**Kick-off: glass loader for cutting lines**

We install and run flat-glass cutting lines in other companies' works, and we build our own line equipment. At most sites two people still carry or crane sheets from the racks to the cutter. We need a rail-mounted glass loading machine that takes sheets from racks on both sides of its track, lays them flat and passes them to the cutter. Plan for 60 machines a year.

**Glass:** up to 3,700 x 2,500 mm, 2 to 19 mm thick. Rated load 500 kg from either side. A 2 mm sheet must survive handling.

**Racks (existing):** the glass leans back 5 degrees, with its long edge on feet 150 mm above the floor. Measured 1 m above the floor, the first sheet stands 2.0 m from the track's centre line and the last 2.35 m. Rack centres lie up to 2.5 m back from the hand-over position.

**Cutter (existing):** takes glass at 920 mm above the floor and 40 m/min.

**Pace:** one full sheet every 90 s from the same rack.

**Safety:** after a power failure or an emergency stop, nothing may fall or sink. The sheet must stay held for 5 minutes so that people can secure it.

**Site:** indoors, with glass dust. Floors are up to 20 mm out of level along the track. Supply is 380 V, three-phase, 50 Hz; connected load 10.1 kW.

**Mass:** no more than 3,000 kg with its track, as many of the works stand on old slabs.

**Service:** our fitters work far from our shop. Wear parts should be trade items that they can buy near the site.

**Cost:** aim for a build cost of EUR 35,000. At this volume, tooling has to earn its place part by part.

Please come back with a layout, the drive sizing and an honest list of weak spots.

---

## What the glass and the racks ask

A 19 mm sheet weighs 3.7 x 2.5 x 0.019 x 2,500 = 439 kg, so the 500 kg rating governs: 4.9 kN. Three load cases follow.

- **At the rack:** the sheet hangs upright, held by friction alone, up to 2.35 m from the track's centre.
- **Lying down:** its centre is 1.1 m from the tilting hinge, which gives 4.9 x 1.1 = 5.4 kN m.
- **Travelling:** about 3,060 kg moves at 0.5 m/s and carries 380 J into the end stops.

## Two banks on a shuttling table

A carriage runs along the rails. A table shuttles across it, and on each side a bank of four arms with twelve suction cups stands up, takes a sheet and lies down between the conveyor shafts. The glass ends on top of the cups, which sink and leave it on the wheels.

| Choice | Taken | Alternative | Why it loses |
|---|---|---|---|
| Two sides | one bank a side | one bank on a turntable | a 3.7 x 2 m table sweeps a 2.1 m radius; the first sheet stands at 2.0 m, so it must leave the racks to turn |
| Reach | table shuttles 700 mm each way | long cup linkage | from the same hinge, 900 mm links under 5.9 kN need 5.3 kN m, against 1.4 |
| Tilt | crank and rod | hydraulic cylinder | 20 kN at a 0.4 m arm needs only a 50 mm bore at 100 bar, but brings a power pack and oil near the glass |
| Travel and shuttle | one type of worm gearmotor, three times | a drive sized for each axis | more spares and smaller orders, against the cost aim |

The left half is the right half turned 180 degrees, so the arms interleave when both banks lie flat.

## Standing on the rails, sliding to the rack

The gauge is 2,530 mm. The right wheels have 26 mm treads on the 25 mm rail head and guide the carriage. The left treads are 33 mm wide and take up 4 mm each way. The rails stand on M12 studs every 800 mm, with 24 mm of adjustment upward and more downward.

Travel has two 0.75 kW motors at 25:1, 105 N m each: 2 x 105 / 0.09 = 2.3 kN. Moving 3,060 kg at 0.5 m/s² needs 1.5 kN, plus about 0.3 kN of rolling drag. Two 300 J shock absorbers at each end take the 380 J; a lock nut and a set screw hold each in its end stop.

The table runs on four 100 mm rollers inside two H beams. With a sheet held out, one roller carries about 11 kN. Its 50 mm pin sees 11 kN x 63 mm / 12,270 mm³ = 56 MPa at the weld. The upper flanges lie 5 mm above the rollers and keep the table from lifting. The shuttle's pinion gives 105 / 0.0255 = 4.1 kN; 2,660 kg at 0.5 m/s² needs 1.3 kN plus drag.

## Tilting half a tonne

The bank, about 400 kg centred roughly 0.6 m out, adds 2.4 kN m to the sheet's 5.4: 7.8 kN m at the hinge. A 2.2 kW gearmotor at 200:1 and a 59:19 chain give 8 kN m at the crank. The lever is 673 mm long and the crank 495, so the hinge gets at least 1.35 times that, 10.8 kN m. Near both ends the linkage gains much more, which also softens the landing.

The triplex chain breaks at 86.7 kN. A jam at the inverter's 110% torque limit pulls 8.8 kN m / 0.179 m = 49 kN. Holding a loaded bank takes most about 20 degrees above flat, where its moment is 6.1 kN m and the linkage gains 1.66: 6.1 / 1.66 / 0.179 = 20.5 kN. If the chain breaks, the bank falls; lifting chains want a factor of 4, and this one has 4.2 only if the bank's guessed 400 kg and 0.6 m hold: weigh and balance the first bank.

One crank drives each bank near its end, so the beam twists. Three quarters of the moment, 5.9 kN m, puts 36 MPa of shear into the 100 x 100 x 10 tube, and the far arm droops about 16 mm at the sheet's centre, but 30 mm over the farthest wheels, 2.05 m from the hinge. That is most of the 43 mm that is left there between glass and wheels once a full sheet has pushed the cups' springs in; a 5 mm wall would make it 52 mm. The link shaft's wind-up comes on top and is still to be worked out: if the glass then touches early, the beam must be stiffer.

## Pressing, holding and letting go

Nearly parallel links of 235 and 233 mm move the cups 150 mm. Fully out, a sheet and about 100 kg of bars ask 5.9 kN x 0.234 m = 1.4 kN m. The screw jack gives 7.4 kN x 0.22 m = 1.6 kN m.

A cup seals on 160 mm: at 85 kPa it presses with 1.7 kN and, at a friction of 0.5, holds 850 N. An equal share is 409 N. Rings inside the cup, 1 mm below its lip, support thin glass. Each stem springs back 16 mm.

Bistable valves, a check valve and a 9 litre tank keep the vacuum when power fails. The stop circuit leaves the pump running. Every axis has a spring brake, the conveyor too, as a sheet could coast on its wheels.

## Rolling off between the arms

Ten shafts, 35 mm thick between their bearings and 25 mm at their ends, carry seventy 80 mm wheels. One chain climbs over eight of them and dips under idlers between, below the arms. The 0.75 kW gearmotor turns at 159 rpm, which is 40 m/min. It delivers 43 N m; starting 500 kg at 0.5 m/s² takes 10 N m plus rolling drag.

## Materials and processes at sixty a year

| Pieces | Material | Process and what it asks |
|---|---|---|
| Table tubes, H beam flanges and webs | S355 | sawn, welded; square ends |
| Side beams, arm strips, brackets | S235 | laser, folded; one thickness a piece |
| Levers, links, hinge plates, arm sides | S355 | profile cut; bores finished afterwards |
| Travel and link shafts, pinion | 42CrMo4 | turned or cut from bar; pinion teeth cut on its shaft |
| Conveyor shafts, travel wheels, shuttle rollers, hinge, rod and link pins, screwed caps | C45 | turned |
| Cup discs | aluminium A356 | cast; draft on ribs |
| Cups | NBR | moulded on to the discs |
| Conveyor wheels | TPU | moulded; 4,200 a year pay for a tool, with a core pin for each of the two bores |
| Cabinet | DC01, 1.5 mm | laser, folded, welded |

Axle walls are bored in line after welding, and a shim takes up their spacing. Bought parts are gearmotors, jacks, chains, rack, bearing units, bushes, valves, pump and controls. All seventeen housed wheel, roller and pinion bearings are 6206.

## Hoses and cables

The side tubes serve as cable ducts. One drag chain leads to each bank, one to the carriage and one to the floor. Hoses run inside the arms to the cups. Sensor boxes on the banks and the carriage gather the switches there into one trunk cable each. Sealed bearings and a filter fan, which keeps the cabinet under slight pressure, keep dust from the bearings and the controls only.

## Building and servicing it

Level the rails; set the carriage on them; slide the table into its beams from one side; fit drives, vacuum, cabinet and conveyor; hoist in the finished banks; then run cables and hoses. Hinge and rod pins come out after one countersunk screw. The tilt motors slide in slots and the conveyor motor rises on studs, to tension the chains.

## Check against the brief

| Target | Verdict |
|---|---|
| 500 kg a side | met by calculation for the drives; grip to be tested |
| 3,700 x 2,500 mm, 2 to 19 mm | size met: the cups cover 2.86 x 1.54 m, and the outer conveyor shafts stand 3.92 m apart; 2 mm glass to be tested |
| Racks, 5 degrees, 2.0 to 2.35 m | 5 degrees met, as the banks tilt through 95; first sheet met: the cups reach 1.69 m, and the shuttle adds 0.31 m; last sheet to be tested, as the cups reach 2.36 m at the shuttle's limit switch, which leaves about 10 mm to press them on |
| 2.5 m back | met: 2.87 m from the hand-over position to the limit switch |
| 920 mm, 40 m/min | met unloaded; see shaft sag |
| 90 s a sheet | about 76 s of motion (travel 12, shuttle 9, tilt 24, cups 24, roll-off 7); with evacuation, to be tested |
| Nothing falls or sinks | missed: brakes hold every axis, but a raised sheet falls if its cups slip; see the catches under weak spots |
| Held for 5 minutes | to be tested |
| 380 V, 10.1 kW | met: motors 10.0 kW, controls 0.1 |
| 3,000 kg | not yet shown: 2,720 kg with track is an estimate without the catches; add up the finished model and weigh the first machine |
| Floor 20 mm out | met: 24 mm |
| Glass dust | to be tested; chains, rack and bushes run open, and those that wear fast will need covers or wipers |
| Trade wear parts | missed for cups, conveyor and travel wheels, shuttle rollers, large sprockets and pinion, which we make; the rack is a stock module 3 bar. Trade glass cups that seal on 160 mm and support thin glass must replace ours; which ones, and what their height and thread ask of stems, springs and feelers, is to be worked out and tried on 2 mm glass. Each machine comes with a kit of spares: six cups, ten conveyor wheels (seven with the 35 mm bore, three with the 25 mm), the three rows of a large sprocket and one each of the others; would that do for all but the cups? |
| EUR 35,000 | not costed yet, and no release before it is; the shared gearmotor, cut and folded steel and few moulds serve it |

Weak spots:

- The 40 mm link shaft winds up, so the worst cup may take about 560 N of its 850 N. Wet or dusty glass cuts that margin. Catches on each bank must close under the sheet's lower edge once it clears the rack, and carry 500 kg if the cups slip; they must do without a motor of their own, as the 10.1 kW are used up. How they pass the racks' feet, and what closes them and opens them again over the wheels, is to be worked out.
- The cup jack has only about 15% in hand, on an assumed efficiency of 23%. Its thrust must be measured before release; more would take a slower ratio, and time from the 90 s.
- At 25 mm all along, a conveyor shaft would sag about 6 mm at mid-span if a 500 kg load spreads evenly. The 35 mm between the bearings leave 6 x (25/35)⁴ = 1.6 mm, for about 54 kg more. Thick glass will bridge part of that; can the cutter take the rest?
- The banks' top cups cross each other's way, and a lowered jack can meet the carriage beyond 600 mm of shuttle. Both rely on interlocks.
- Each bank's drag chain passes its neighbours with about 9 mm; its sideways sway has to be measured with the cables in.
- The large sprocket's teeth are unhardened and will wear first.

The model that follows still lacks the catches and the trade cups. I hold back its release until it has both, the cost is worked out and the jack's thrust is measured; catches and cups must fit into the 280 kg still in hand.

design.py (build123d, millimetres) builds the pieces and their assembly, and ends with product, the parts list, where each made piece names the folder of its shop programs. Its other words: bodies: what moves as one, the first standing still; joins: how the copies of a body hold; joints: a tree, each at 0 in the pose drawn; stops: copies that meet at the end of a range; loops: pins that close a linkage; couples: gears, screws, belts and cables; springs: their two ends; cables: drawn only; order: each copy with the way it comes from, and how far; show: about six seconds of the product at work; stands: false if it is held, hung or bolted down; mounted: what a wall, door or bench holds; yearly: how many are made in a year; spec: the ratings, loads, sizes and flows of such a product; drives: what moves each axis; tools: tool points with their payload. Part 1 of 5:

FILE: design.py
"""Rail-travelling, double-sided glass loader.

x runs across the rails, y along them, z up. The left half is the right half turned 180 degrees about z.
A bank has its own frame at its hinge: x toward the glass, z along the arms.
"""

import math
from collections import defaultdict, namedtuple
from contextlib import contextmanager
from itertools import accumulate
from operator import or_

from build123d import *


# A turned piece, from z = 0 up: (diameter, length) of each step outside and inside, the tapped hole
# (diameter, pitch, depth) in its lower and upper end, and the pitch of a thread on its first and last step.
Turned = namedtuple("Turned", "outer inner taps threads", defaults=((), (None, None), (None, None)))
Tube = namedtuple("Tube", "w h wall length corner", defaults=(2,))  # corner: the outside radius, in walls
Flat = namedtuple("Flat", "w h length")
Key = namedtuple("Key", "w h length seat top")  # seat and top: from the axis to the floor of the seat and of the keyway
X, Y, Z = Vector(1, 0, 0), Vector(0, 1, 0), Vector(0, 0, 1)
CUT = Mode.SUBTRACT

# ---- Standards
LEAD_IN = 0.5
CONTACT = 0.03  # a loaded wheel flattens by so much where it runs
PITCH = {4: 0.7, 5: 0.8, 6: 1, 8: 1.25, 10: 1.5, 12: 1.75, 16: 2}
CLEAR = {4: 4.5, 5: 5.5, 6: 6.6, 8: 9, 10: 11, 12: 13.5, 16: 17.5}
HEXAGON = {5: (8, 3.5, 4.7), 6: (10, 4, 5.2), 8: (13, 5.3, 6.8), 10: (16, 6.4, 8.4), 12: (18, 7.5, 10.8), 16: (24, 10, 14.8)}  # flats, head, nut
PORT = (13.16, 1.337, 10)  # ISO 228 G1/4
CAP_TAP = (8, 1.25, 18)
KEY = Key(8, 7, 40, 8.5, 15.8)  # DIN 6885 on a 25 mm shaft
WHEEL_KEY = Key(10, 8, 40, 12.5, 20.8)  # DIN 6885 on a 35 mm shaft
SWITCH_D, SENSOR_D = 12, 18  # M12x1 and M18x1 barrels
SWITCH_TAIL, SWITCH_REACH, SHORT_REACH, SWITCH_GAP = 22, 38, 18, 3  # the gap is set by the barrel's thread
LEAD_HOLE = 12
BUFFER_D, BUFFER_L = 40, 30
DAMPER_D, DAMPER_L, DAMPER_NOSE, DAMPER_STROKE, DAMPER_CAP = 36, 140, 10, 50, 15  # shock absorber M36x1.5
BEARING_BORE, BEARING_D, BEARING_W, BEARING_SHOULDER, BEARING_LIP = 30, 62, 16, 40, (55, 3)  # 6206
BEARING_SEAT, BEARING_POCKET = BEARING_BORE + 0.01, BEARING_D - 0.02  # k6 and N7; both rings are pressed, so the bearings have C4 clearance
CIRCLIP_D, CIRCLIP_T, CIRCLIP_GROOVE, CIRCLIP_EDGE = 65, 2, 2.15, 4.85  # DIN 472 62 x 2
BUSH_L, LARGE_BUSH_D, SMALL_BUSH_D, STEM_BUSH_D, FEELER_BUSH_D = 20, 44, 23, 23, 16  # ISO 3547 wrapped bushes
BUSH_PRESS = 0.05
PIN_OVERSIZE = {6: 0.012, 12: 0.018}  # ISO 8734, m6
CAP_T, COLLAR = 7, 5
PIN_CAP = Turned([(32, CAP_T)], [(9, CAP_T)])
END_CAP = Turned([(BEARING_SHOULDER, CAP_T)], [(9, CAP_T)])
SHAFT_CAP = Turned([(56, CAP_T)], [(9, CAP_T)])
SPROCKET_CAP = Turned([(65, CAP_T)], [(9, CAP_T)])
COUNTERSINK_D = 17.92  # ISO 10642 M8
SENSOR_BOX, SENSOR_BOX_SCREWS, PLUG_L = Flat(54, 18, 120), [(-18, 52), (18, -52)], 28  # M12 sockets, IEC 61076-2-101
SENSOR_PORTS = [(x, y) for y in (-30, 0, 30) for x in (-13, 13)]

# ---- Track
RAIL_X, RAIL_TOP, RAIL_H = 1265, 160, 65  # GB 11264 light rail, 8 kg/m
SUPPORT_PITCH = 800
SUPPORT_YS = [-4440 + SUPPORT_PITCH * k for k in range(9)]
STUD_X, STUD_L, ANCHOR_X, TRACK_T = 70, 130, 96, 15
RAIL_FOOT = RAIL_TOP - RAIL_H
LEVELLER_W, END_STOP_T, TRAVEL_BUFFER_Z = 50, 15, 183
RAIL_L = SUPPORT_YS[-1] - SUPPORT_YS[0] + LEVELLER_W
# The cams are angles on the levelling plates, so they rise and fall with the rail
LIMIT_CAM, HOME_CAM, HOME_Y = Tube(50, 50, 5, SUPPORT_PITCH + LEVELLER_W), Tube(50, 50, 5, LEVELLER_W), SUPPORT_YS[5]
LEVELLER_L, CAM_TOP = 180, RAIL_FOOT - TRACK_T + LIMIT_CAM.h

# ---- Carriage
BEAM_Y, BEAM_Z, BEAM_SIZE, BEAM_L = 1070, 205, 150, 2640
BEAM_TOP, BEAM_EDGE = BEAM_Z + BEAM_SIZE, BEAM_Y + BEAM_SIZE / 2
BEAM_FLANGE = Flat(BEAM_SIZE, 10, BEAM_L)
TRACK_FLANGE = Flat(BEAM_SIZE, 16, BEAM_L)  # a roller's 11 kN bends it across to 115 MPa at the open end
BEAM_FOOT = BEAM_Z + BEAM_FLANGE.h - TRACK_FLANGE.h
BEAM_WEB = Flat(12, BEAM_SIZE - 2 * BEAM_FLANGE.h, BEAM_L)
BEAM_RIB, BEAM_RIB_XS = Flat(6, 60, BEAM_WEB.h), [280 * k for k in range(-4, 5)]  # behind the web
BUFFER_PAD = Flat(40, 30, BEAM_SIZE - DAMPER_CAP)  # across the underside of the flange, over the rail
GUIDE_BAR = Flat(25, 25, BEAM_L)
GUIDE_Y, GUIDE_TOP = 1127, BEAM_Z + BEAM_FLANGE.h + GUIDE_BAR.h
SIDE_BEAM_T, SIDE_BEAM_L, SIDE_BEAM_X = 6, 2 * BEAM_Y - BEAM_SIZE, BEAM_L / 2 - BEAM_SIZE
TIE_TUBE = Tube(100, 80, 5, 2 * SIDE_BEAM_X)
WHEEL_Y, WHEEL_D, WHEEL_BORE = 855, 180, 35  # the shuttle's inner followers pass the gearboxes by 23
WHEEL_Z = RAIL_TOP + WHEEL_D / 2 - CONTACT
TRAVEL_WHEEL = Turned([(60, 3), (196, 50)], [(WHEEL_BORE, 53)])
GUIDING_TREAD, FLOATING_TREAD, TREAD_AT = 26, 33, 28  # the right rail guides; the left wheels take up 4 each way in the gauge
# NMRV063 with its long output flange FB
WORM_NECK, WORM_FLANGE, WORM_FLANGE_T, WORM_BOLT_R, WORM_OFFSET, WORM_SHAFT_L = 112, 142, 10, 75, 63, 112
WORM_COWL_AT, WORM_COWL_L = 256, 80  # the brake and the encoder lie under the cowl
MOTOR_GLAND_L = 16
WORM_GLANDS = [(x, WORM_OFFSET - 86, -42 - MOTOR_GLAND_L) for x in (155, 192)]  # the tips: power, and the encoder's M12 plug
# An axle has one bearing in each wall. The walls are bored in line after welding, and the shim under the outer housing
# is chosen to suit their distance, so that the bearings carry no end load.
HOUSING_HOLE, HOUSING_SCREW_R, HOUSING_FLANGE, HOUSING_SHIM_T = 72, 43, 7, 1.5
BEARING_HOUSING = Turned([(100, HOUSING_FLANGE), (HOUSING_HOLE - 0.05, 12)], [BEARING_LIP, (BEARING_POCKET, BEARING_W)])
BEARING_PROUD = HOUSING_FLANGE - BEARING_LIP[1]
AXLE_END, PAIR_W = BEAM_L / 2 + HOUSING_SHIM_T + BEARING_PROUD, 2 * BEARING_W
AXLE_L = AXLE_END - SIDE_BEAM_X + BEARING_PROUD
AXLE_KEYS = ((WHEEL_KEY, AXLE_END - RAIL_X), (KEY, AXLE_END - SIDE_BEAM_X + WORM_NECK))
WHEEL_AT, WHEEL_W = AXLE_END - RAIL_X - TREAD_AT, TRAVEL_WHEEL.inner[0][1]
# A wheel carries up to 12 kN, which bends its seat to 95 MPa.
IDLE_AXLE = Turned([(BEARING_SEAT, WHEEL_AT + 1), (WHEEL_BORE - 0.04, WHEEL_W - 1),
                    (BEARING_SHOULDER, AXLE_L - WHEEL_AT - WHEEL_W - BEARING_W), (BEARING_SEAT, BEARING_W - 0.5)])
SLEEVE_L = AXLE_KEYS[1][1] - WORM_SHAFT_L / 2 - AXLE_L
DRIVE_AXLE = Turned([*IDLE_AXLE.outer, (24.98, SLEEVE_L + WORM_SHAFT_L)], taps=(None, CAP_TAP))
AXLE_SLEEVE = Turned([(38, SLEEVE_L)], [(25.3, SLEEVE_L)])
AXLE_RING = Turned([(BEARING_SHOULDER, 4), (48, WHEEL_AT - BEARING_W - 4)], [(BEARING_BORE + 0.3, WHEEL_AT - BEARING_W)])
# The limit switches meet their cams 385 before the shock absorbers; the brakes need 200 from full speed.
TRAVEL_SWITCH_X, TRAVEL_SWITCH_Y, TRAVEL_SWITCH_Z, SWITCH_BRACKET_T = 1150, 740, CAM_TOP + SWITCH_GAP + SWITCH_REACH, 4

# ---- Shuttle
SHUTTLE = 700
ROLLER_X, ROLLER_D, GUIDE_ROLLER_X, GUIDE_ROLLER_D = 590, 100, 420, 35  # the rollers run 5 under the top flange
# Two pairs of cam followers hold the bright-drawn rack flange between them. The rack's thrust keeps the inner ones on its edge;
# the outer ones are set to their play by the eccentric studs
GUIDE_PLAY = 0.3
INNER_GUIDE_Y, OUTER_GUIDE_Y = BEAM_EDGE - BEAM_SIZE - GUIDE_ROLLER_D / 2 + CONTACT, BEAM_EDGE + GUIDE_ROLLER_D / 2 + GUIDE_PLAY
ROLLER_Z = GUIDE_TOP + ROLLER_D / 2
CIRCLIP_AT, ROLLER_BORE_L = BEARING_LIP[1] + PAIR_W, PAIR_W + CIRCLIP_GROOVE + CIRCLIP_EDGE  # the bearings lie between a lip and a circlip
SHUTTLE_ROLLER = Turned([(ROLLER_D, BEARING_LIP[1] + ROLLER_BORE_L)], [BEARING_LIP, (BEARING_POCKET, ROLLER_BORE_L)])
ROLLER_PIN = Turned([(50, 152), (BEARING_SHOULDER, 3), (BEARING_SEAT, PAIR_W - 0.5)], taps=(None, CAP_TAP))  # 56 MPa at its weld under 11 kN
GUIDE_BLOCK_T, GUIDE_BLOCK_Z, ECCENTRIC_D = 20, 360, 20  # KRE35
GUIDE_HANGER = Flat(60, 20, 110)
MODULE, PINION_TEETH, BACKLASH, PINION_X, PINION_Y = 3, 17, 0.6, 560, 1160
PINION = Turned([(MODULE * (PINION_TEETH + 2), 26), (BEARING_SHOULDER, 16), (BEARING_SEAT, BEARING_W), (29, 53), (24.98, WORM_SHAFT_L - 0.5)],
                taps=(None, CAP_TAP))  # a bearing in the shuttle plate takes the tooth load
PINION_KEY, SHUTTLE_PLATE_T = WORM_NECK + 55, 12
RACK = Flat(30, 30, 1500)
RACK_X, RACK_SCREWS, RACK_SCREW_X = PINION_X - RACK.length / 2, [50 + 280 * k for k in range(6)], -4
RACK_Y = PINION_Y - MODULE * PINION_TEETH / 2 + MODULE - RACK.w / 2
STRIKER_W, STRIKER_T, STRIKER_Y, STRIKER_BOLTS, PAD_T = 60, 20, 76, (-32, 32), 16
BUFFER_BRACKET_T, SHUTTLE_BUFFER_Z, SHUTTLE_SWITCH_Z = 20, 40, 25
SHUTTLE_SWITCH_Y = STRIKER_Y - STRIKER_T / 2 - SWITCH_GAP - SWITCH_REACH
SHUTTLE_SWITCH_XS, CARRIAGE_BOX_AT = (SHUTTLE, 0, -SHUTTLE), (-420, -8)  # two limits, and home in the middle

# ---- Table
FRAME_Z, FRAME_TOP, FRAME_INSIDE = 400, 500, 725
FRAME_MID, SHUTTLE_MOTOR_Z = (FRAME_Z + FRAME_TOP) / 2, FRAME_Z + SHUTTLE_PLATE_T + WORM_NECK
SIDE_TUBE = Tube(60, 100, 5, 4024)
FRAME_OUTSIDE = FRAME_INSIDE + SIDE_TUBE.w
END_TUBE, END_TUBE_Y = Tube(100, 150, 6, 1984), 1240
CROSS_TUBE, CROSS_YS = Tube(60, 100, 5, 2 * FRAME_INSIDE), (1055, 1670)
MIDDLE_TUBE = Tube(100, 100, 5, 2 * FRAME_INSIDE)
STRINGER_X, STAND_TUBE_Y = 220, 745
LONG_STRINGER = Tube(60, 100, 5, CROSS_YS[0] - 80)
SHORT_STRINGER = Tube(60, 100, 5, STAND_TUBE_Y - 20)
STAND_TUBE = Tube(60, 100, 5, FRAME_INSIDE - STRINGER_X - 30)
TUBE_CAP_T, MOUNT_T = 3, 10
OUTLET_YS, OUTLET_D = (-1450, -450, 450, 1450), 44  # cable outlets in the side tubes
PUMP_AT, PUMP_BOLTS = (-480, 60), [(-100, -70), (-100, 115), (130, 115)]
TRAY_T, TRAY_Y, TRAY_W = 4, -1250, 900
TANK_AT, TANK_BOLTS = (-130, -1490), [(x, y) for x in (-150, 150) for y in (-100, 100)]
VALVE_ATS, VALVE_BOLTS = [(300, -1400), (300, -1540)], [(-70, 0), (70, 0)]

# ---- Conveyor
CONVEYING_HEIGHT, ROLL_D, ROLL_W, SHAFT_D, SHAFT_L = 920, 80, 18, 25, 1960
MIDSHAFT_D, MIDSHAFT_L = 35, 1470  # between the bearings, where 25 would sag by 6 under 500 kg
SHAFT_Z = CONVEYING_HEIGHT - ROLL_D / 2
SHAFT_YS = sorted(s * y for s in (-1, 1) for y in (150, 650, 1110, 1600, 1960))
END_ROLL_X, SHAFT_LEAD_IN = 968, 2
ROLL_XS = [(-605, -280, 20, 350, 670), (-550, -295, -45, 225, 560), (-560, -330, -80, 205, 500), (-570, -325, -35, 225, 540),
           (-505, -305, -45, 205, 445), (-520, -210, 40, 260, 525), (-390, -105, 165, 435, 720), (-570, -335, -30, 265, 540),
           (-515, -215, 30, 275, 540), (-525, -265, -10, 255, 545)]
PILLOW_H, PILLOW_BOLT, PILLOW_INSERT, POST_CAP_T = 32, 45, (SHAFT_D, 33.9, 30), 12  # KP005
POST = Tube(40, 100, 3, SHAFT_Z - PILLOW_H - POST_CAP_T - FRAME_TOP)
POST_X = FRAME_OUTSIDE - POST.w / 2
Chain = namedtuple("Chain", "pitch roller plate tooth")
SMALL_CHAIN, SMALL_TEETH, CHAIN_X = Chain(12.7, 8.5, 11.8, 7), 15, 805  # ISO 606 08B-1
SPROCKET_HUB, HUB_HOLE, HUB_PIN_D, HUB_PIN_L = 18, -11, 6, 40  # a cross pin drives each shaft
SHAFT_PIN = CHAIN_X - SMALL_CHAIN.tooth / 2 + HUB_HOLE
IDLER_Z, IDLER_OFFSET, END_IDLER = 472, 61, (1612, 440)
IDLER_BOSS = Turned([(24, CHAIN_X - FRAME_OUTSIDE - 6)], [(12, CHAIN_X - FRAME_OUTSIDE - 6)])
CHAIN_GUIDE = Tube(40, 25, 3, 3120)
CONVEYOR_MOTOR_H, CONVEYOR_MOTOR_X, CONVEYOR_MOTOR_BOLTS = 90, 660, [(x, y) for x in (-50, 50) for y in (-72, 72)]
MOTOR_LIFT, MOTOR_STUD_L = 10, 100  # the gearmotor is jacked on four studs, which take up 115 of chain
CONVEYOR_MOTOR_Z = FRAME_TOP + MOUNT_T + MOTOR_LIFT + CONVEYOR_MOTOR_H
SENSOR_BRACKET_H, SENSOR_REACH, SENSOR_BRACKET_Z, SENSOR_BRACKET_T = 115, 32, 715, 3

# ---- Tilt drive
HINGE_X, HINGE_Z, TILT = 1080, 460, 95
FORK_GAP, FORK_T = 52, 20
FORK_W = FORK_GAP + 2 * FORK_T
HINGE_D, ROD_PIN_D = 40, 30
HINGE_PIN = Turned([(50, 5), (HINGE_D - 0.04, FORK_W - 0.3)], taps=(None, CAP_TAP))
ROD_PIN = Turned([(46, 5), (ROD_PIN_D - 0.03, FORK_W - 0.3)], taps=(None, CAP_TAP))
CRANK_X, CRANK_Z, CRANK_Y, CRANK_L, CRANK_ANGLE = 508, 588, -960, 495, 30.5
CRANK_JOURNAL, CRANK_BODY, CRANK_END = 55, 75, -1146
CRANK_SHAFT = Turned([(CRANK_JOURNAL, 78), (CRANK_BODY, 292), (CRANK_JOURNAL, 78)])
LARGE_CHAIN, STRANDS, STRAND = Chain(19.05, 12.07, 16, 10), 3, 19.46  # ISO 606 12B-3, 94 links
MOTOR_TEETH, CRANK_TEETH, TILT_CHAIN_Y = 19, 59, -829.5
SPROCKET_W, TOOTH_BEVEL, TOOTH_BEVEL_ANGLE = (STRANDS - 1) * STRAND + LARGE_CHAIN.tooth, 4, 30
WHEEL_BOLT_R, WHEEL_BOLTS, CRANK_FLANGE_D = 85, 8, 220
STAND_W, STAND_H, STAND_T = 260, 190, 16
FLANGE_BOLT, FLANGE_T, FLANGE_INSERT = 92, 18, (CRANK_JOURNAL, 69.9, 56)  # UCFL211
STAND_RIB = Flat(10, 60, STAND_H)
STAND_STRIP = Flat(60, 10, 100)
TILT_MOTOR_H, TILT_MOTOR_Y, BED_T = 170, -650, 12
TILT_MOTOR_BOLTS, TILT_MOTOR_FOOT, TILT_MOTOR_BASE = [(x, y) for x in (-150, 150) for y in (-80, 80)], 22, 105
# The gearmotor slides in slots, by as much as two links, and a screw through the stringer holds it against the chain's pull.
TAKE_UP, TENSION_Y, TENSION_BLOCK, TENSION_SCREW_L = 20, -680, Flat(40, 20, 50), 200
TILT_SWITCH_R, TILT_SWITCH_ANGLES = 112, (42, 208)  # raised and flat
ROD_END_H, ROD_END_W, LOCK_NUT_T = 110, 22, 15  # SI30ES, M30x2
CONNECTING_ROD = Turned([(30, 65), (45, 230), (30, 65)], threads=(2, 2))
TOMMY_D = 12
ROD_PLAY = 2  # between the spacers and the welded fork
ROD_SPACER_L = (FORK_GAP - ROD_END_W - ROD_PLAY) / 2
ROD_SPACER = Turned([(45, ROD_SPACER_L)], [(ROD_PIN_D + 0.2, ROD_SPACER_L)])

# ---- Bank
ARM_YS = (-1260, -300, 460, 1420)
BANK_MID = (ARM_YS[0] + ARM_YS[-1]) / 2
BANK_BEAM, BANK_BEAM_AT = Tube(100, 100, 10, 2780, 1.5), (140, 90)  # EN 10210
BEAM_IN, BEAM_OUT = BANK_BEAM_AT[0] - BANK_BEAM.w / 2, BANK_BEAM_AT[0] + BANK_BEAM.w / 2
BEAM_LOW, BEAM_HIGH = BANK_BEAM_AT[1] - BANK_BEAM.h / 2, BANK_BEAM_AT[1] + BANK_BEAM.h / 2
LUG_T, LEVER_PIN = 40, (250, 625)
HINGE_SHIM_T = (FORK_GAP - LUG_T - 1) / 2  # shim rings go to either side of a lug as the weldments need
BANK_BOX_AT = (BANK_BEAM_AT[0], BANK_MID)
HEEL, ARM_PITCH = (205, 210), 1090
HEAD = (HEEL[0], HEEL[1] + ARM_PITCH)
ARM_W, ARM_SIDE_T, ARM_STRIP_T = 70, 6, 4
ARM_FRONT = [(BEAM_OUT, BEAM_LOW), (251, 108), (251, 1323), (226, 1348)]
ARM_BACK = [(186, 1348), (161, 1323), (161, 628), (146, 600), (115, BEAM_HIGH + 0.3)]
HOSE_OUTLETS, HOSE_HOLE, HOSE_INLET = (330, 800, 1250), 26, 300
BOSS_L, LINK_SHAFT_D, LINK_SHAFT_L = 100, 40, 2850
HEEL_BOSS = Turned([(70, BOSS_L)], [(LARGE_BUSH_D, BOSS_L)])
HEAD_BOSS = Turned([(52, BOSS_L)], [(SMALL_BUSH_D, BOSS_L)])
MANIFOLD, MANIFOLD_YS, VALVE_SEATS, GALLERY_D = Flat(30, 30, 150), (-1035, -255, 505, 1180), (35, 80, 125), 10
MANIFOLD_AT, GALLERY_L = (BEAM_IN - MANIFOLD.w / 2, 112), VALVE_SEATS[-1] + 8

# ---- Cup linkage: right out, the cup bars are parallel to the arms; on the way back the sheet's bottom edge peels first
LOWER_LINK, UPPER_LINK, BAR_PITCH, LINK_T = 235, 233, 1080, 10  # nearly equal, so that all cups meet the glass at once
LINK_ANGLE, LINK_PARKED, LINK_OUT = 50, 20, 80
LINK_Y, LINK_PIN_D, LINK_EYE = BOSS_L / 2 + 0.5, 20, 16
LINK_PIN = Turned([(LINK_EYE - 0.03, 9.7), (LINK_PIN_D - 0.05, 2 * LINK_Y), (LINK_EYE - 0.03, 9.7)], taps=(CAP_TAP, CAP_TAP))
HUB_D, LOCK_D, LOCK_L = 88, 65, 20  # locking assembly 40 x 65, tightened for 500 N m; a link takes 170
LINK_HUB = Turned([(HUB_D, 28)], [(LINK_SHAFT_D + 0.3, 8), (LOCK_D, LOCK_L)])
JACK_HUB = Turned([(HUB_D, 112)], [(LINK_SHAFT_D + 0.06, 112)])
CROSS_PIN_D, CROSS_PIN_L, CROSS_PINS = 12, 80, (-40, 40)  # they carry the whole linkage's torque
CUP_BAR, BAR_START, BAR_BEVEL = Tube(100, 50, 5, 1655), -262, 24
BAR_WEB = CUP_BAR.h / 2
CUP_SEATS, FEELER_SEAT = (-135, 565, 1225), 405
BAR_SLEEVE = Turned([(32, 90)], [(SMALL_BUSH_D, 90)])
# A stem runs in two bushes. Its spring lies round the guide's nose, on which the disc lands before the coils close.
DISC_AT, DISC_D, DISC_H, DISC_RIBS, CUP_D, CUP_H = 65, 112, 24, 6, 180, 62
STEM_D, STEM_STROKE, GUIDE_L, WEB_INSIDE = 20, 16, 50, BAR_WEB - CUP_BAR.wall
GUIDE_AT = DISC_AT - STEM_STROKE - GUIDE_L
STEM_GUIDE = Turned([(32, WEB_INSIDE - GUIDE_AT), (27, GUIDE_AT + GUIDE_L - WEB_INSIDE)], [(STEM_BUSH_D, GUIDE_L)])
Coil = namedtuple("Coil", "d wire coils fitted free")
CUP_SPRING = Coil(34, 3, 4, DISC_AT - BAR_WEB, 52)
CUP_STEM = Turned([(28, 3), (STEM_D - 0.05, GUIDE_L + STEM_STROKE), (18, 17)], [(6, GUIDE_L + STEM_STROKE + 20)], (PORT, None), (None, 1.5))
CUP_GROOVE, DISC_RIM, DISC_RELIEF = (45, 59), 13, (18.2, 3)  # the relief takes the run-out of the stem's thread
CUP_RINGS, RING_W, RING_DROP, RING_NOTCH = (20, 40), 12, 1, 6  # support rings: radii, width, depth under the lip, air notches
# A feeler is a sprung plunger, level with the cups' lips; after 6 mm its cap has left the switch. Its stroke is more than
# the stems' 16 and the cups' depth of 33 together, so it never presses on the glass with more than its spring's 24 N.
FEELER_D, FEELER_STROKE, FEELER_TIP_L, FEELER_GAP, FEELER_TAB_T = 14, 50, 22, 2, 6
FEELER_END = DISC_AT + CUP_H - FEELER_TIP_L
FEELER_AT = FEELER_END - FEELER_STROKE - GUIDE_L
FEELER = Turned([(FEELER_D - 0.05, FEELER_END - FEELER_AT)], taps=(CAP_TAP, CAP_TAP))
FEELER_GUIDE = Turned([(23, WEB_INSIDE - FEELER_AT), (20, FEELER_AT + GUIDE_L - WEB_INSIDE)], [(FEELER_BUSH_D, GUIDE_L)])
FEELER_SPRING = Coil(24, 1.5, 11, FEELER_END - BAR_WEB, 90)
FEELER_SWITCH = (FEELER_AT - CAP_T / 2, FEELER_SEAT - PIN_CAP.outer[0][0] / 2 - FEELER_GAP - SHORT_REACH)

# ---- Screw jack
JACK_Y, TRUNNION, JACK_LEVER, JACK_LEVER_ANGLE = 880, (160, 485), 260, 32
JACK_SCREW_L = 460
JACK_EYE_W, CHEEK_GAP, JACK_NUT_END, JACK_WEB_H = 24, 142, 136, 190
CRADLE, CRADLE_BORE, CRADLE_TAP = Flat(30, 140, 170), 50, (16, 2, 28)
JACK_BOLTS = [(y, z) for y in (-42, 42) for z in (-70, 70)]
JACK_MOTOR_AT, JACK_GLAND = (-112, -33), (-40 - MOTOR_GLAND_L, 76, 85)
JACK_FORK = JACK_EYE_W + 2 + 2 * LINK_T
JACK_PIN = Turned([(30, 4), (LINK_PIN_D - 0.04, JACK_FORK - 0.3)], taps=(None, CAP_TAP))
ARC_R, ARC_T, ARC_W, ARC_SPAN, CAM_T = 90, 4, 40, 96, 12
ARC_Y = JACK_Y + CHEEK_GAP / 2 + FORK_T + ARC_W / 2
DIMPLE_D, DIMPLE_DEPTH = 6.2, 2.5  # for the cam's set screw

# ---- Drag chains: each bank's chain bends at three of its pins only
DRAG_Y, DRAG_W, DRAG_H, DRAG_PITCH, DRAG_PIN_D, DRAG_WALL = -561, 48, 36, 37, 13, 5  # midway between a post and the other bank's lowered arm
DRAG_PIN_L = DRAG_WALL + 0.4
DRAG_STUB_X, DRAG_FOOT = 135, 40
CHAIN_SHELF = Flat(50, 10, STAND_TUBE.length)
DRAG_SCREW, DRAG_BAR = 32, 5.5
FLOOR_CHAIN_X, FLOOR_CHAIN_Y, FLOOR_CHAIN_LINKS, FLOOR_CHAIN_PITCH = -600, -900, 26, 66
# The chains of travel and shuttle: section, bend radius, and the bolts of an end bracket from its mouth
CARRIER_W, CARRIER_H, CARRIER_R, CARRIER_WALL, CARRIER_BOLTS = 104, 50, 65, 6, [(30, -86), (-30, -86)]
TOWING_PAD, TOWING_TAP = Flat(40, 25, 100), (6, 1, 12)
TROUGH, TROUGH_X = Tube(124, 64, 4, 960), -STRINGER_X - 30
TROUGH_Y, TROUGH_Z = -(TIE_TUBE.w + TROUGH.w) / 2, FRAME_Z - TOWING_PAD.h - CARRIER_H - 2 * CARRIER_R
SHUTTLE_BEND_X, FLOOR_BOX_Y = 250, -1000

# ---- Cabinet: its frame is at the middle of the bottom front edge
CABINET_W, CABINET_H, CABINET_D, SHEET_T, CABINET_Z = 1250, 600, 280, 1.5, 228
HANGER = Flat(60, 10, 520)
CABINET_FOOT, FOOT_X = Flat(50, 20, CABINET_D - 10), 390
CABINET_LEG = Flat(CABINET_FOOT.w, HANGER.h, FRAME_TOP - CABINET_Z + CABINET_FOOT.h)
CABINET_Y = -CROSS_YS[1] - CROSS_TUBE.w / 2 - HANGER.h - CABINET_D
CABINET_BOLTS = [(x, z) for x in (-540, 540) for z in (70, 530)]
JAMB, DOOR_W, DOOR_H, DOOR_D, DOOR_PIVOT = 20, 600, 554, 24, 14
DOOR_X, DOOR_Z = CABINET_W / 2 - JAMB - 3 - DOOR_W / 2, (CABINET_H - DOOR_H) / 2
PIVOT_X, PIVOT_HOLE = DOOR_X + DOOR_W / 2 - DOOR_PIVOT, 8.3
DOOR_BLOCK = Turned([(24, DOOR_Z - SHEET_T - 0.3)], [(6, DOOR_Z - SHEET_T - 0.3)])
MULLION, MULLION_TAB, MULLION_BOLT = Flat(60, 3, 550), Flat(60, 6, 42), (-22, 34)
TAB_Y = DOOR_D + MULLION.h + MULLION_TAB.h / 2
LOCK_AT, PANEL_HOLE = (53, 258), 22.3
BACK_PLATE_T, PLATE_SPACER = 4, Turned([(20, 14)], [(11, 14)])
PANEL_Y = CABINET_D - SHEET_T - PLATE_SPACER.outer[0][1] - BACK_PLATE_T
INVERTER_ATS, INVERTER_SCREW = [(-440 + 115 * k, 430) for k in range(5)], 98
DIN_RAIL_ATS, DIN_RAIL_L, DIN_SCREW = [(300, 440), (-230, 160), (230, 160)], 420, 200  # EN 60715, 35 x 7.5
DEVICE_SIZES = {"PLC": (200, 100, 85), "Power supply": (65, 125, 115), "Safety relay": (45, 100, 115), "Main breaker": (72, 85, 78),
                "Contactor": (45, 80, 95), "Motor breaker": (45, 90, 80), "Control breaker": (36, 85, 78), "Terminal strip": (170, 70, 62)}
DUCT_Z, DUCT_SCREW = 275, 450
CONDUIT_D, CONDUIT_HOLE, CONDUIT_FRAME, CONDUIT_CABINET, CONDUIT_REACH = 55, 44, (-1790, FRAME_MID), (-1905, 325), 890
GLAND_L, GLAND_FLANGE, GLAND_SCREW = 36, 4, 38
STOP_BUTTON_AT, TOWER_AT, TOWER_LEAD_AT = (55, 520), (165, 145), (235, 75)
MAINS_AT, WALL_EARTH, DOOR_EARTH, EARTH_STUD_L = (200, 420), (70, 170), (560, 170), 12
CONTROL_AT = (155, 420)
DOOR_TONGUE, TONGUE_Z = Flat(60, 3, 12), 400
RESISTOR_XS, RESISTOR_Z, RESISTOR_BOLT, RESISTOR_LEAD_Z = (-300, -50, 200), 490, 102, 574  # on the back wall
VENT_ATS, VENT_HOLE, VENT_SCREWS = [(-230, 150), (230, 150)], 124, [(x, y) for x in (-68, 68) for y in (-68, 68)]  # in the floor
GROMMETS = {"Hose": (HOSE_HOLE, ARM_STRIP_T), "Arm": (OUTLET_D, ARM_STRIP_T), "Duct": (OUTLET_D, SIDE_TUBE.wall),
            "Lead": (LEAD_HOLE, SENSOR_BRACKET_T), "Roof": (LEAD_HOLE, SHEET_T)}  # hole and wall


# ---- Geometry that follows from the sizes

def polar(centre, radius, degrees):
    return (centre[0] + radius * math.cos(math.radians(degrees)), centre[1] + radius * math.sin(math.radians(degrees)))


def bolt_circle(radius, count, first=0, centre=(0, 0)):
    return [polar(centre, radius, first + 360 * k / count) for k in range(count)]


def heading(a, b):
    return math.degrees(math.atan2(b[1] - a[1], b[0] - a[0]))


def knee(a, from_a, b, from_b):
    """Where two links from a and b meet, right of the line from a to b."""
    span = math.dist(a, b)
    return polar(a, from_a, heading(a, b) - math.degrees(math.acos((from_a**2 + span**2 - from_b**2) / (2 * from_a * span))))


def on_table(point):
    """A point of the raised bank in the table's x and z."""
    return polar((HINGE_X, HINGE_Z), math.hypot(*point), heading((0, 0), point) - (TILT - 90))


def length_of(turned):
    return sum(length for _, length in turned.outer)


def pitch_radius(chain, teeth):
    return chain.pitch / 2 / math.sin(math.pi / teeth)


def tip_radius(chain, teeth):
    return pitch_radius(chain, teeth) + 0.4 * chain.roller


def chain_pins(start, headings):
    pins = [start]
    for degrees in headings:
        pins.append(polar(pins[-1], DRAG_PITCH, degrees))
    return pins


WORM_BOLTS = bolt_circle(WORM_BOLT_R, 4, 45)
AXLE_ATS = [(y, WHEEL_Z - BEAM_Z) for y in (-WHEEL_Y, WHEEL_Y)]
HOUSING_BOLTS = bolt_circle(HOUSING_SCREW_R, 4, 45)
HOUSING_SCREWS = [(y + u, z + v) for y, z in AXLE_ATS for u, v in HOUSING_BOLTS]
CLAMP_HOLE_D, CLAMP_HOLES = 7.5, [(x, y) for x in (-90, 90) for y in (-37, 37)]  # they hold a plate wheel on the mill
LOWER_PIN = polar(HEEL, LOWER_LINK, 90 - LINK_ANGLE)
UPPER_PIN = knee(LOWER_PIN, BAR_PITCH, HEAD, UPPER_LINK)
BACK_SLOPE = heading(ARM_BACK[-1], ARM_BACK[-2])
INLET_AT = polar(ARM_BACK[-1], HOSE_INLET - BEAM_HIGH, BACK_SLOPE)
JACK_EYE = polar(HEEL, JACK_LEVER, 90 - JACK_LEVER_ANGLE)
CRANK_PIN = polar((CRANK_X, CRANK_Z), CRANK_L, CRANK_ANGLE)
ARC_SWITCHES = [90 + LINK_ANGLE - angle for angle in (LINK_PARKED, LINK_ANGLE, LINK_OUT)]  # parked, carrying, pressed
BANK_BOX_TAPS = [(x, BANK_BEAM.h / 2, BANK_BEAM.length / 2 - y) for x, y in SENSOR_BOX_SCREWS]
TIE_BOX_TAPS = [(CARRIAGE_BOX_AT[1] - x, TIE_TUBE.h / 2, SIDE_BEAM_X + CARRIAGE_BOX_AT[0] + y) for x, y in SENSOR_BOX_SCREWS]
TOWING_TAPS = [(0, -TOWING_PAD.h / 2, TOWING_PAD.length / 2 + x) for x, _ in CARRIER_BOLTS]
TROUGH_TAPS = [(-STRINGER_X - TROUGH_X - TROUGH.length / 2, y, 0) for y, _ in CARRIER_BOLTS]
TENSION_HOLE = (SHORT_STRINGER.w / 2, 0, -TENSION_Y - MIDDLE_TUBE.w / 2)
DIMPLE_AT = (0, -LINK_SHAFT_D / 2, BANK_MID - ARC_Y)
STUB_PINS = chain_pins((DRAG_STUB_X, BEAM_HIGH + 24), [90] * 3)
SPAN_PINS = chain_pins(on_table(STUB_PINS[-1]), [100, 128, 156, 180, 194] + [198] * 11)
TAIL_PINS = chain_pins(SPAN_PINS[-1], [199, 202, 207, 216, 227, 235, 243])
DRAG_ANCHOR = TAIL_PINS[-1]
IDLERS = [(y + s * IDLER_OFFSET, IDLER_Z) for y in SHAFT_YS[1:-1] for s in (-1, 1)][1:-1] + [(s * END_IDLER[0], END_IDLER[1]) for s in (-1, 1)]


# ---- Features, added to the part that is being built

def block(x0, x1, y0, y1, z0, z1, mode=Mode.ADD, radius=0, about=None):
    """A box; radius rounds the edges along one axis, or all of them."""
    box = Solid.make_box(x1 - x0, y1 - y0, z1 - z0, Plane((x0, y0, z0)))
    add(box.fillet(radius, box.edges().filter_by(about) if about else box.edges()) if radius else box, mode=mode)


def rod(d, start, way, length, mode=Mode.ADD):
    add(Solid.make_cylinder(d / 2, length, Plane(start, z_dir=way)), mode=mode)


def hole(d, start, way, depth):
    rod(d, start, way, depth, CUT)


def spin(profile, start=(0, 0, 0), way=Z, mode=Mode.ADD):
    """Revolves (radius, height) points about an axis."""
    section = Face(Wire.make_polygon([(r, 0, z) for r, z in profile]))
    add(Plane(start, z_dir=way) * Solid.revolve(section, 360, Axis.Z), mode=mode)


def tap_drill(d, pitch):
    return round(d - pitch + 0.001, 1)


def tapped_hole(tap, start, way):
    """A blind thread, with its core drilled three pitches deeper."""
    d, pitch, depth = tap
    core, floor = tap_drill(d, pitch) / 2, depth + 3 * pitch
    spin([(0, 0), (d / 2, 0), (d / 2, depth), (core, depth), (core, floor), (0, floor + 0.6 * core)], start, way, CUT)


def hexagon(flats, z0, z1, mode=Mode.ADD):
    with BuildSketch(Plane.XY.offset(z0)) as section:
        RegularPolygon(flats / 2, 6, major_radius=False)
    extrude(section.sketch, z1 - z0, mode=mode)


def contour(steps, inside=False):
    """(radius, z) along a row of steps, with a lead-in on each edge that stands out."""
    sign, points, z = -1 if inside else 1, [], 0
    for k, (d, length) in enumerate(steps):
        r = d / 2
        free = [not 0 <= n < len(steps) or sign * (d - steps[n][0]) > 4 * LEAD_IN for n in (k - 1, k + 1)]
        points += [(r - sign * LEAD_IN, z), (r, z + LEAD_IN)] if free[0] else [(r, z)]
        z += length
        points += [(r, z - LEAD_IN), (r - sign * LEAD_IN, z)] if free[1] else [(r, z)]
    return points


def turn(turned):
    top = length_of(turned)
    spin(contour(turned.outer) + (contour(turned.inner, True)[::-1] or [(0, top), (0, 0)]))
    for tap, start, way in zip(turned.taps, (0, top), (Z, -Z)):
        if tap:
            tapped_hole(tap, (0, 0, start), way)


def outline(nodes):
    """The face inside a band drawn anticlockwise round corners (x, y) and circles (x, y, r); r < 0 is a hollow."""
    nodes = [(*n, 0)[:3] for n in nodes]
    runs = []
    for a, b in zip(nodes, nodes[1:] + nodes[:1]):
        way = heading(a, b) + math.degrees(math.asin((a[2] - b[2]) / math.dist(a[:2], b[:2])))
        runs.append((polar(a, a[2], way - 90), polar(b, b[2], way - 90), polar((0, 0), 1, way), b[2]))
    edges = []
    for (start, end, way, radius), after in zip(runs, runs[1:] + runs[:1]):
        edges.append(Edge.make_line(start, end))
        if radius:
            edges.append(Edge.make_tangent_arc(end, way, after[0]))
    return Face(Wire(edges))


def rectangle(x0, x1, y0, y1, r=3):
    return outline([(x0 + r, y0 + r, r), (x1 - r, y0 + r, r), (x1 - r, y1 - r, r), (x0 + r, y1 - r, r)])


def disc(d):
    return Face(Wire.make_circle(d / 2))


def plate(face, thickness, *holes):
    """A profile from z = 0 up, with holes given as (diameter, centres)."""
    with BuildSketch() as profile:
        add(face)
        for d, centres in holes:
            with Locations(*centres):
                Circle(d / 2, mode=CUT)
    extrude(profile.sketch, thickness, dir=Z)


def tube(size):
    with BuildSketch() as section:
        RectangleRounded(size.w, size.h, size.corner * size.wall)
        RectangleRounded(size.w - 2 * size.wall, size.h - 2 * size.wall, (size.corner - 1) * size.wall, mode=CUT)
    extrude(section.sketch, size.length)


def flat_bar(size):
    block(-size.w / 2, size.w / 2, -size.h / 2, size.h / 2, 0, size.length)


def fold(path, thickness, width, plane=Plane.XZ):
    """A strip that lies left of a line of corners, bent to an inside radius of 1.25 thicknesses."""
    ways = [heading(a, b) for a, b in zip(path, path[1:])]
    turns = [0] + [(b - a + 180) % 360 - 180 for a, b in zip(ways, ways[1:])] + [0]
    back = [polar(p, thickness / math.cos(math.radians(t / 2)), way + t / 2 + 90) for p, t, way in zip(path, turns, ways[:1] + ways)]
    with BuildSketch(plane) as section:
        Polygon(*path, *back[::-1], align=None)
        for front, rear, angle in list(zip(path, back, turns))[1:-1]:
            for corner, outside in ((front, angle > 0), (rear, angle < 0)):
                fillet(section.vertices().sort_by_distance((*corner, 0))[0], thickness * (1.25 + outside))
    extrude(section.sketch, width / 2, both=True)


def key_seat(key, z):
    with BuildSketch(Plane((key.seat, 0, z), Z, X)) as slot:
        SlotOverall(key.length, key.w)
    extrude(slot.sketch, key.h, mode=CUT)


def long_shaft(d, length):
    """A bright bar about its middle, with a lead-in at each end."""
    r, end = d / 2, length / 2
    spin([(0, -end), (r - SHAFT_LEAD_IN, -end), (r, SHAFT_LEAD_IN - end), (r, end - SHAFT_LEAD_IN), (r - SHAFT_LEAD_IN, end), (0, end)])


def sprocket_face(chain, teeth):
    """ISO 606 roller seats, straight flanks and flat tips."""
    radius, seat, half, edges = pitch_radius(chain, teeth), chain.roller / 2 + 0.1, 180 / teeth, []
    tip = tip_radius(chain, teeth)
    for k in range(teeth):
        at = 2 * half * k
        centre = polar((0, 0), radius, at)
        points = [polar((0, 0), tip, at - 0.82 * half), *(polar(centre, seat, at + 180 + a) for a in (62, 0, -62)),
                  polar((0, 0), tip, at + 0.82 * half), polar((0, 0), tip, at + 1.18 * half)]
        edges += [Edge.make_line(*points[:2]), Edge.make_three_point_arc(*points[1:4]), Edge.make_line(*points[3:5]), Edge.make_line(*points[4:])]
    return Face(Wire(edges))


def roller_chain(chain, wheels, strands, waisted):
    """Side plates as closed bands about z = 0, close to the teeth; rollers are drawn on the free runs only."""
    path = outline(wheels).outer_wire()
    count = 2 * round(path.length / chain.pitch / 2)
    reach = (strands - 1) * STRAND / 2 + chain.tooth
    with BuildSketch() as band:
        add(outline([(x, y, r + chain.plate / 2) for x, y, r in wheels]))
        add(outline([(x, y, r - chain.plate / 2) for x, y, r in wheels]), mode=CUT)
        if waisted:
            middles = [(k + 0.5) / count for k in range(count)]
            with Locations(*[path @ u + (path % u).cross(Z) * s * 0.7 * chain.plate for u in middles for s in (-1, 1)]):
                Circle(0.35 * chain.plate, mode=CUT)
    faces = [-reach] + [(k - (strands - 1) / 2) * STRAND + s * (chain.tooth / 2 + 0.2) for k in range(strands) for s in (-1, 1)] + [reach]
    pins = [p for p in (path @ (k / count) for k in range(count)) if all(math.dist((p.X, p.Y), w[:2]) > abs(w[2]) + chain.roller for w in wheels)]
    add([Solid.extrude(Pos(0, 0, low) * band.face(), (0, 0, high - low)) for low, high in zip(faces[::2], faces[1::2])]
        + [Solid.make_cylinder(0.4 * chain.roller, 2 * reach + 2, Plane(p - Z * (reach + 1))) for p in pins])


def finned_frame(d, start, way, length, fins=28):
    """A motor's ribbed frame."""
    step = 360 / fins
    with BuildSketch(Plane(start, z_dir=way)) as section:
        Polygon(*[polar((0, 0), d / 2 - drop, step * (k + at)) for k in range(fins) for drop, at in ((9, 0), (0, 0.1), (0, 0.35), (9, 0.45))], align=None)
    extrude(section.sketch, length)


def fan_cowl(d, start, way, length):
    """A drawn cowl with a ringed grille."""
    r = d / 2
    rings = [(r * at + step, length - drop) for at in (0.65, 0.45, 0.25) for step, drop in ((3, 0), (3, 3), (-3, 3), (-3, 0))]
    spin([(0, 0), (r, 0), (r, length - 14), (r - 4, length - 4), (r - 14, length), *rings, (0, length)], start, way)


def screw_heads(d, centres, face):
    """Socket heads on a face of a bought unit."""
    for centre in centres:
        spin([(0, -1), (d / 2, -1), (d / 2, d / 2), (d / 4, d / 2), (d / 4, d / 8), (0, d / 8)], face.from_local_coords(centre), face.z_dir)


def name_plate(length, width, face, depth=1):
    add(face * Pos(0, 0, -depth) * Solid.extrude(rectangle(-length / 2, length / 2, -width / 2, width / 2), Z * (depth + 1)))


def terminal_box(length, width, depth, lid):
    """A motor's terminal box below the plane of its lid, with the lid's seam and screws."""
    x, y = length / 2, width / 2
    for inset, low, high in ((0, -depth, -11), (1.5, -11, -9), (0, -9, 0)):
        add(lid * Pos(0, 0, low) * Solid.extrude(rectangle(inset - x, x - inset, inset - y, y - inset, 6), Z * (high - low)))
    screw_heads(7, [(u * (x - 8), v * (y - 8)) for u in (-1, 1) for v in (-1, 1)], lid)


def motor_gland(tip, inward):
    spin([(0, 0), (6.5, 0), (9, 3), (9, 9), (7.5, 9), (7.5, 12), (10, 12), (10, MOTOR_GLAND_L + 1), (0, MOTOR_GLAND_L + 1)], tip, inward)


def drag_links(pins, inner_ends=(), outer_ends=()):
    """Two rows of link plates with cross bars, about y = 0. Where two lengths meet, their plates lap."""
    half, r = DRAG_W / 2, DRAG_H / 2
    links = [Location((*polar(a, DRAG_PITCH / 2, heading(a, b)), 0), heading(a, b)) for a, b in zip(pins, pins[1:])]
    with BuildSketch(Plane.XZ) as side:
        with Locations(*links):
            SlotCenterToCenter(DRAG_PITCH, DRAG_H - 4)
        with Locations(*pins):
            Circle(r)
    with BuildSketch(Plane.XZ) as bars:
        with Locations(*[link * Pos(0, s * (r - DRAG_BAR / 2)) for link in links[1:-1] or links for s in (-1, 1)]):
            Rectangle(18, DRAG_BAR)
    extrude(side.sketch, half, both=True)
    extrude(side.sketch, half - DRAG_WALL, both=True, mode=CUT)
    extrude(bars.sketch, half, both=True)
    for x, z in (pins[k] for k in outer_ends):
        hole(DRAG_H + 26, (x, -half + DRAG_WALL / 2 - 0.2, z), Y, DRAG_W - DRAG_WALL + 0.4)
    for x, z in (pins[k] for k in inner_ends):
        for s in (-1, 1):
            hole(DRAG_H + 26, (x, s * half, z), -s * Y, DRAG_WALL / 2)
        hole(DRAG_PIN_D + 0.2, (x, -half, z), Y, DRAG_W)
    for x, z in pins:
        hole(DRAG_PIN_D, (x, -half, z), Y, DRAG_W)


def turned_piece(turned):
    with BuildPart() as piece:
        turn(turned)
    return piece.part


def sawn_piece(size):
    with BuildPart() as piece:
        (tube if isinstance(size, Tube) else flat_bar)(size)
    return piece.part


def sawn_angle(size):
    with BuildPart() as piece:
        block(0, size.w, 0, size.wall, 0, size.length)
        block(0, size.wall, 0, size.h, 0, size.length)
    return piece.part


def coil_spring(coil):
    with BuildPart() as piece:
        plate(disc(coil.d), coil.fitted, (coil.d - 2 * coil.wire, [(0, 0)]))
    return piece.part


def tube_cap(size):
    with BuildPart() as piece:
        with BuildSketch():
            RectangleRounded(size.w - 2, size.h - 2, size.corner * size.wall - 1)
        extrude(amount=TUBE_CAP_T)
    return piece.part


# ---- Track

def make_sole_plate():
    with BuildPart() as piece:
        plate(rectangle(-114, 114, -30, 30), TRACK_T, (12, bolt_circle(STUD_X, 2)), (CLEAR[12], bolt_circle(ANCHOR_X, 2)))
    return piece.part


def make_levelling_plate():
    with BuildPart() as piece:
        plate(rectangle(-LEVELLER_L / 2, LEVELLER_L / 2, -LEVELLER_W / 2, LEVELLER_W / 2), TRACK_T, (CLEAR[12], bolt_circle(STUD_X, 2)))
    return piece.part


def make_end_stop():
    """Stands against the rail's end, on the last support, and carries a shock absorber."""
    top, half = TRAVEL_BUFFER_Z - RAIL_FOOT + TRACK_T, LEVELLER_L / 2
    with BuildPart() as piece:
        plate(outline([(-half, 0), (half, 0), (half, 30), (0, top, 36), (-half, 30)]), END_STOP_T, (DAMPER_D, [(0, top)]))
        hole(6, (0, top + DAMPER_D + 1, END_STOP_T / 2), -Y, DAMPER_D)
    return piece.part


def make_limit_cam():
    return sawn_angle(LIMIT_CAM)


def make_home_cam():
    return sawn_angle(HOME_CAM)


# ---- Carriage

def make_beam_flange():
    return sawn_piece(BEAM_FLANGE)


def make_track_flange():
    return sawn_piece(TRACK_FLANGE)


def make_beam_rib():
    return sawn_piece(BEAM_RIB)


def make_buffer_pad():
    return sawn_piece(BUFFER_PAD)

def make_rack_flange():
    with BuildPart() as piece:
        flat_bar(BEAM_FLANGE)
        for z in RACK_SCREWS:
            hole(8, (RACK_Y + RACK_SCREW_X - BEAM_Y, BEAM_FLANGE.h / 2, BEAM_L / 2 + RACK_X + z), -Y, BEAM_FLANGE.h)
    return piece.part


def make_beam_web():
    return sawn_piece(BEAM_WEB)


def make_guide_bar():
    return sawn_piece(GUIDE_BAR)


def make_beam_filler():
    with BuildPart() as piece:
        plate(rectangle(0, (BEAM_SIZE - BEAM_WEB.w) / 2, -BEAM_WEB.h / 2, BEAM_WEB.h / 2, 1), SIDE_BEAM_T)
    return piece.part


def make_side_beam():
    """Top and outer wall of the channel, open below, that covers two travel wheels."""
    with BuildPart() as piece:
        fold([(BEAM_SIZE, 0), (BEAM_SIZE, BEAM_SIZE), (0, BEAM_SIZE)], SIDE_BEAM_T, SIDE_BEAM_L)
        for d, centres in ((HOUSING_HOLE, AXLE_ATS), (6, HOUSING_SCREWS)):
            for centre in centres:
                hole(d, (BEAM_SIZE, *centre), -X, SIDE_BEAM_T)
    return piece.part


def make_side_beam_wall():
    """Deeper at the driven axle, for the gearbox's flange."""
    end, top, (y, z), half = SIDE_BEAM_L / 2, BEAM_SIZE - SIDE_BEAM_T, AXLE_ATS[0], WORM_FLANGE / 2
    ear = [(y - half - 15, 0), (y - half, z - half), (y + half, z - half), (y + half + 15, 0)]
    with BuildPart() as piece:
        plate(outline([(-end, 0), *ear, (end, 0), (end, top), (-end, top)]), SIDE_BEAM_T,
              (HOUSING_HOLE, AXLE_ATS), (6, HOUSING_SCREWS), (CLEAR[10], [(y + u, z + v) for u, v in WORM_BOLTS]))
    return piece.part


def make_tie_tube():
    with BuildPart() as piece:
        tube(TIE_TUBE)
        for start in TIE_BOX_TAPS:
            hole(4, start, -Y, TIE_TUBE.wall)
    return piece.part


def make_chain_trough():
    """Beside the tie tube; the shuttle's drag chain rolls in it."""
    half, top = TROUGH.w / 2, TROUGH.h - TROUGH.wall
    with BuildPart() as piece:
        fold([(-half, top), (-half, -TROUGH.wall), (half, -TROUGH.wall), (half, top)], TROUGH.wall, TROUGH.length, Plane.YZ)
        for start in TROUGH_TAPS:
            hole(6, start, -Z, TROUGH.wall)
    return piece.part


def make_towing_pad():
    """Carries the moving end of a drag chain."""
    with BuildPart() as piece:
        flat_bar(TOWING_PAD)
        for start in TOWING_TAPS:
            tapped_hole(TOWING_TAP, start, Y)
    return piece.part


def make_buffer_bracket():
    with BuildPart() as piece:
        plate(outline([(-40, 0), (STRIKER_Y + 10, 0), (STRIKER_Y, SHUTTLE_BUFFER_Z, 24)]), BUFFER_BRACKET_T, (10, [(STRIKER_Y, SHUTTLE_BUFFER_Z)]))
    return piece.part


def make_switch_tab():
    """Holds a shuttle switch beside the striker, which covers the outer ones 30 before the buffers."""
    with BuildPart() as piece:
        plate(rectangle(-20, 20, -SHUTTLE_SWITCH_Z, 20), SIDE_BEAM_T, (SWITCH_D, [(0, 0)]))
    return piece.part


def make_switch_bracket():
    """Holds a travel switch over the cams beside the rail."""
    wall, low = TRAVEL_SWITCH_X - SIDE_BEAM_X, -SWITCH_BRACKET_T
    with BuildPart() as piece:
        fold([(wall, 60), (wall, low), (20, low)], SWITCH_BRACKET_T, 40)
        hole(SWITCH_D, (0, 0, 0), -Z, SWITCH_BRACKET_T)
    return piece.part


def travel_wheel(tread):
    low, high = TREAD_AT - tread / 2, TREAD_AT + tread / 2
    with BuildPart() as piece:
        turn(TRAVEL_WHEEL)
        spin([(WHEEL_D / 2, low), (WHEEL_D, low), (WHEEL_D, high), (WHEEL_D / 2, high)], mode=CUT)
        block(0, WHEEL_KEY.top, -WHEEL_KEY.w / 2, WHEEL_KEY.w / 2, 0, WHEEL_W, CUT)
    return piece.part


def make_guiding_wheel():
    return travel_wheel(GUIDING_TREAD)


def make_floating_wheel():
    return travel_wheel(FLOATING_TREAD)


def make_idle_axle():
    with BuildPart() as piece:
        turn(IDLE_AXLE)
        key_seat(*AXLE_KEYS[0])
    return piece.part


def make_drive_axle():
    with BuildPart() as piece:
        turn(DRIVE_AXLE)
        for key, z in AXLE_KEYS:
            key_seat(key, z)
    return piece.part


def make_axle_sleeve():
    return turned_piece(AXLE_SLEEVE)


def make_axle_ring():
    return turned_piece(AXLE_RING)


def make_housing_shim():
    with BuildPart() as piece:
        plate(disc(BEARING_HOUSING.outer[0][0]), HOUSING_SHIM_T, (HOUSING_HOLE + 1, [(0, 0)]), (CLEAR[6], HOUSING_BOLTS))
    return piece.part


def make_bearing_housing():
    with BuildPart() as piece:
        turn(BEARING_HOUSING)
        with PolarLocations(HOUSING_SCREW_R, 4, 45):
            Hole(CLEAR[6] / 2)
    return piece.part


def make_rack():
    line, slope = RACK.w / 2 - MODULE, math.tan(math.radians(20))
    half = math.pi * MODULE / 4
    with BuildPart() as piece:
        flat_bar(RACK)
        with BuildSketch(Plane.XZ):
            with Locations((line, RACK.length / 2)), GridLocations(0, math.pi * MODULE, 1, int(RACK.length / math.pi / MODULE)):
                Polygon(*[(h * MODULE, s * (half + h * MODULE * slope)) for h, s in ((-1.25, -1), (1.1, -1), (1.1, 1), (-1.25, 1))], align=None)
        extrude(amount=RACK.h, both=True, mode=CUT)
        for z in RACK_SCREWS:
            hole(CLEAR[8], (RACK_SCREW_X, RACK.h / 2, z), -Y, RACK.h)
    return piece.part


# ---- Table frame

def make_end_tube():
    with BuildPart() as piece:
        tube(END_TUBE)
        for s in (-1, 1):
            hole(ROLLER_PIN.outer[0][0], (END_TUBE.w / 2, ROLLER_Z - FRAME_Z + END_TUBE.h / 2, END_TUBE.length / 2 + s * ROLLER_X), -X, END_TUBE.w)
    return piece.part


def make_side_tube():
    """Also the cable duct: a conduit flange near each end outside, outlets inside."""
    middle = SIDE_TUBE.length / 2
    with BuildPart() as piece:
        tube(SIDE_TUBE)
        for s in (-1, 1):
            hole(CONDUIT_HOLE, (SIDE_TUBE.w / 2, 0, middle + s * CONDUIT_FRAME[0]), -X, SIDE_TUBE.wall)
            for z in (-GLAND_SCREW, GLAND_SCREW):
                hole(5, (SIDE_TUBE.w / 2, 0, middle + s * CONDUIT_FRAME[0] + z), -X, SIDE_TUBE.wall)
        for y in OUTLET_YS:
            hole(OUTLET_D, (-SIDE_TUBE.w / 2, 0, middle + y), X, SIDE_TUBE.wall)
    return piece.part


def make_cross_tube():
    return sawn_piece(CROSS_TUBE)


def make_middle_tube():
    return sawn_piece(MIDDLE_TUBE)


def make_long_stringer():
    return sawn_piece(LONG_STRINGER)


def make_short_stringer():
    with BuildPart() as piece:
        tube(SHORT_STRINGER)
        hole(CLEAR[16], TENSION_HOLE, -X, SHORT_STRINGER.w)
    return piece.part


def make_tension_block():
    with BuildPart() as piece:
        flat_bar(TENSION_BLOCK)
        hole(16, (0, TENSION_BLOCK.h / 2, TENSION_BLOCK.length / 2), -Y, TENSION_BLOCK.h)
    return piece.part


def make_stand_tube():
    return sawn_piece(STAND_TUBE)


def make_side_tube_cap():
    return tube_cap(SIDE_TUBE)


def make_end_tube_cap():
    return tube_cap(END_TUBE)


def make_post():
    return sawn_piece(POST)


def make_post_cap():
    with BuildPart() as piece:
        plate(rectangle(-POST.w / 2, POST.w / 2, -55, 55), POST_CAP_T, (8, bolt_circle(PILLOW_BOLT, 2, 90)))
    return piece.part


def make_hinge_plate():
    foot = FRAME_Z - HINGE_Z
    with BuildPart() as piece:
        plate(outline([(-208, foot), (-85, foot), (0, 0, 42), (-193, -20, 15)]), FORK_T, (HINGE_D, [(0, 0)]))
    return piece.part


def make_motor_bed():
    with BuildPart() as piece:
        with BuildSketch():
            add(rectangle(-STRINGER_X - 10, STRINGER_X + 10, -115, 115))
            with Locations(*[(x - TAKE_UP / 2, y) for x, y in TILT_MOTOR_BOLTS]):
                SlotCenterToCenter(TAKE_UP + 4, CLEAR[16], mode=CUT)
        extrude(amount=BED_T)
    return piece.part


def stand_plate(*holes):
    """Slotted from above, so that the welded crank drops in."""
    low, half, slot = FRAME_TOP - CRANK_Z, STAND_W / 2, 31
    top = low + STAND_H
    with BuildPart() as piece:
        plate(outline([(-half, low), (half, low), (half, top), (slot, top), (0, 0, -slot), (-slot, top), (-half, top)]), STAND_T,
              (16, bolt_circle(FLANGE_BOLT, 2)), *holes)
    return piece.part


def make_outer_stand():
    return stand_plate()


def make_inner_stand():
    return stand_plate((SWITCH_D, [polar((0, 0), TILT_SWITCH_R, a) for a in TILT_SWITCH_ANGLES]))
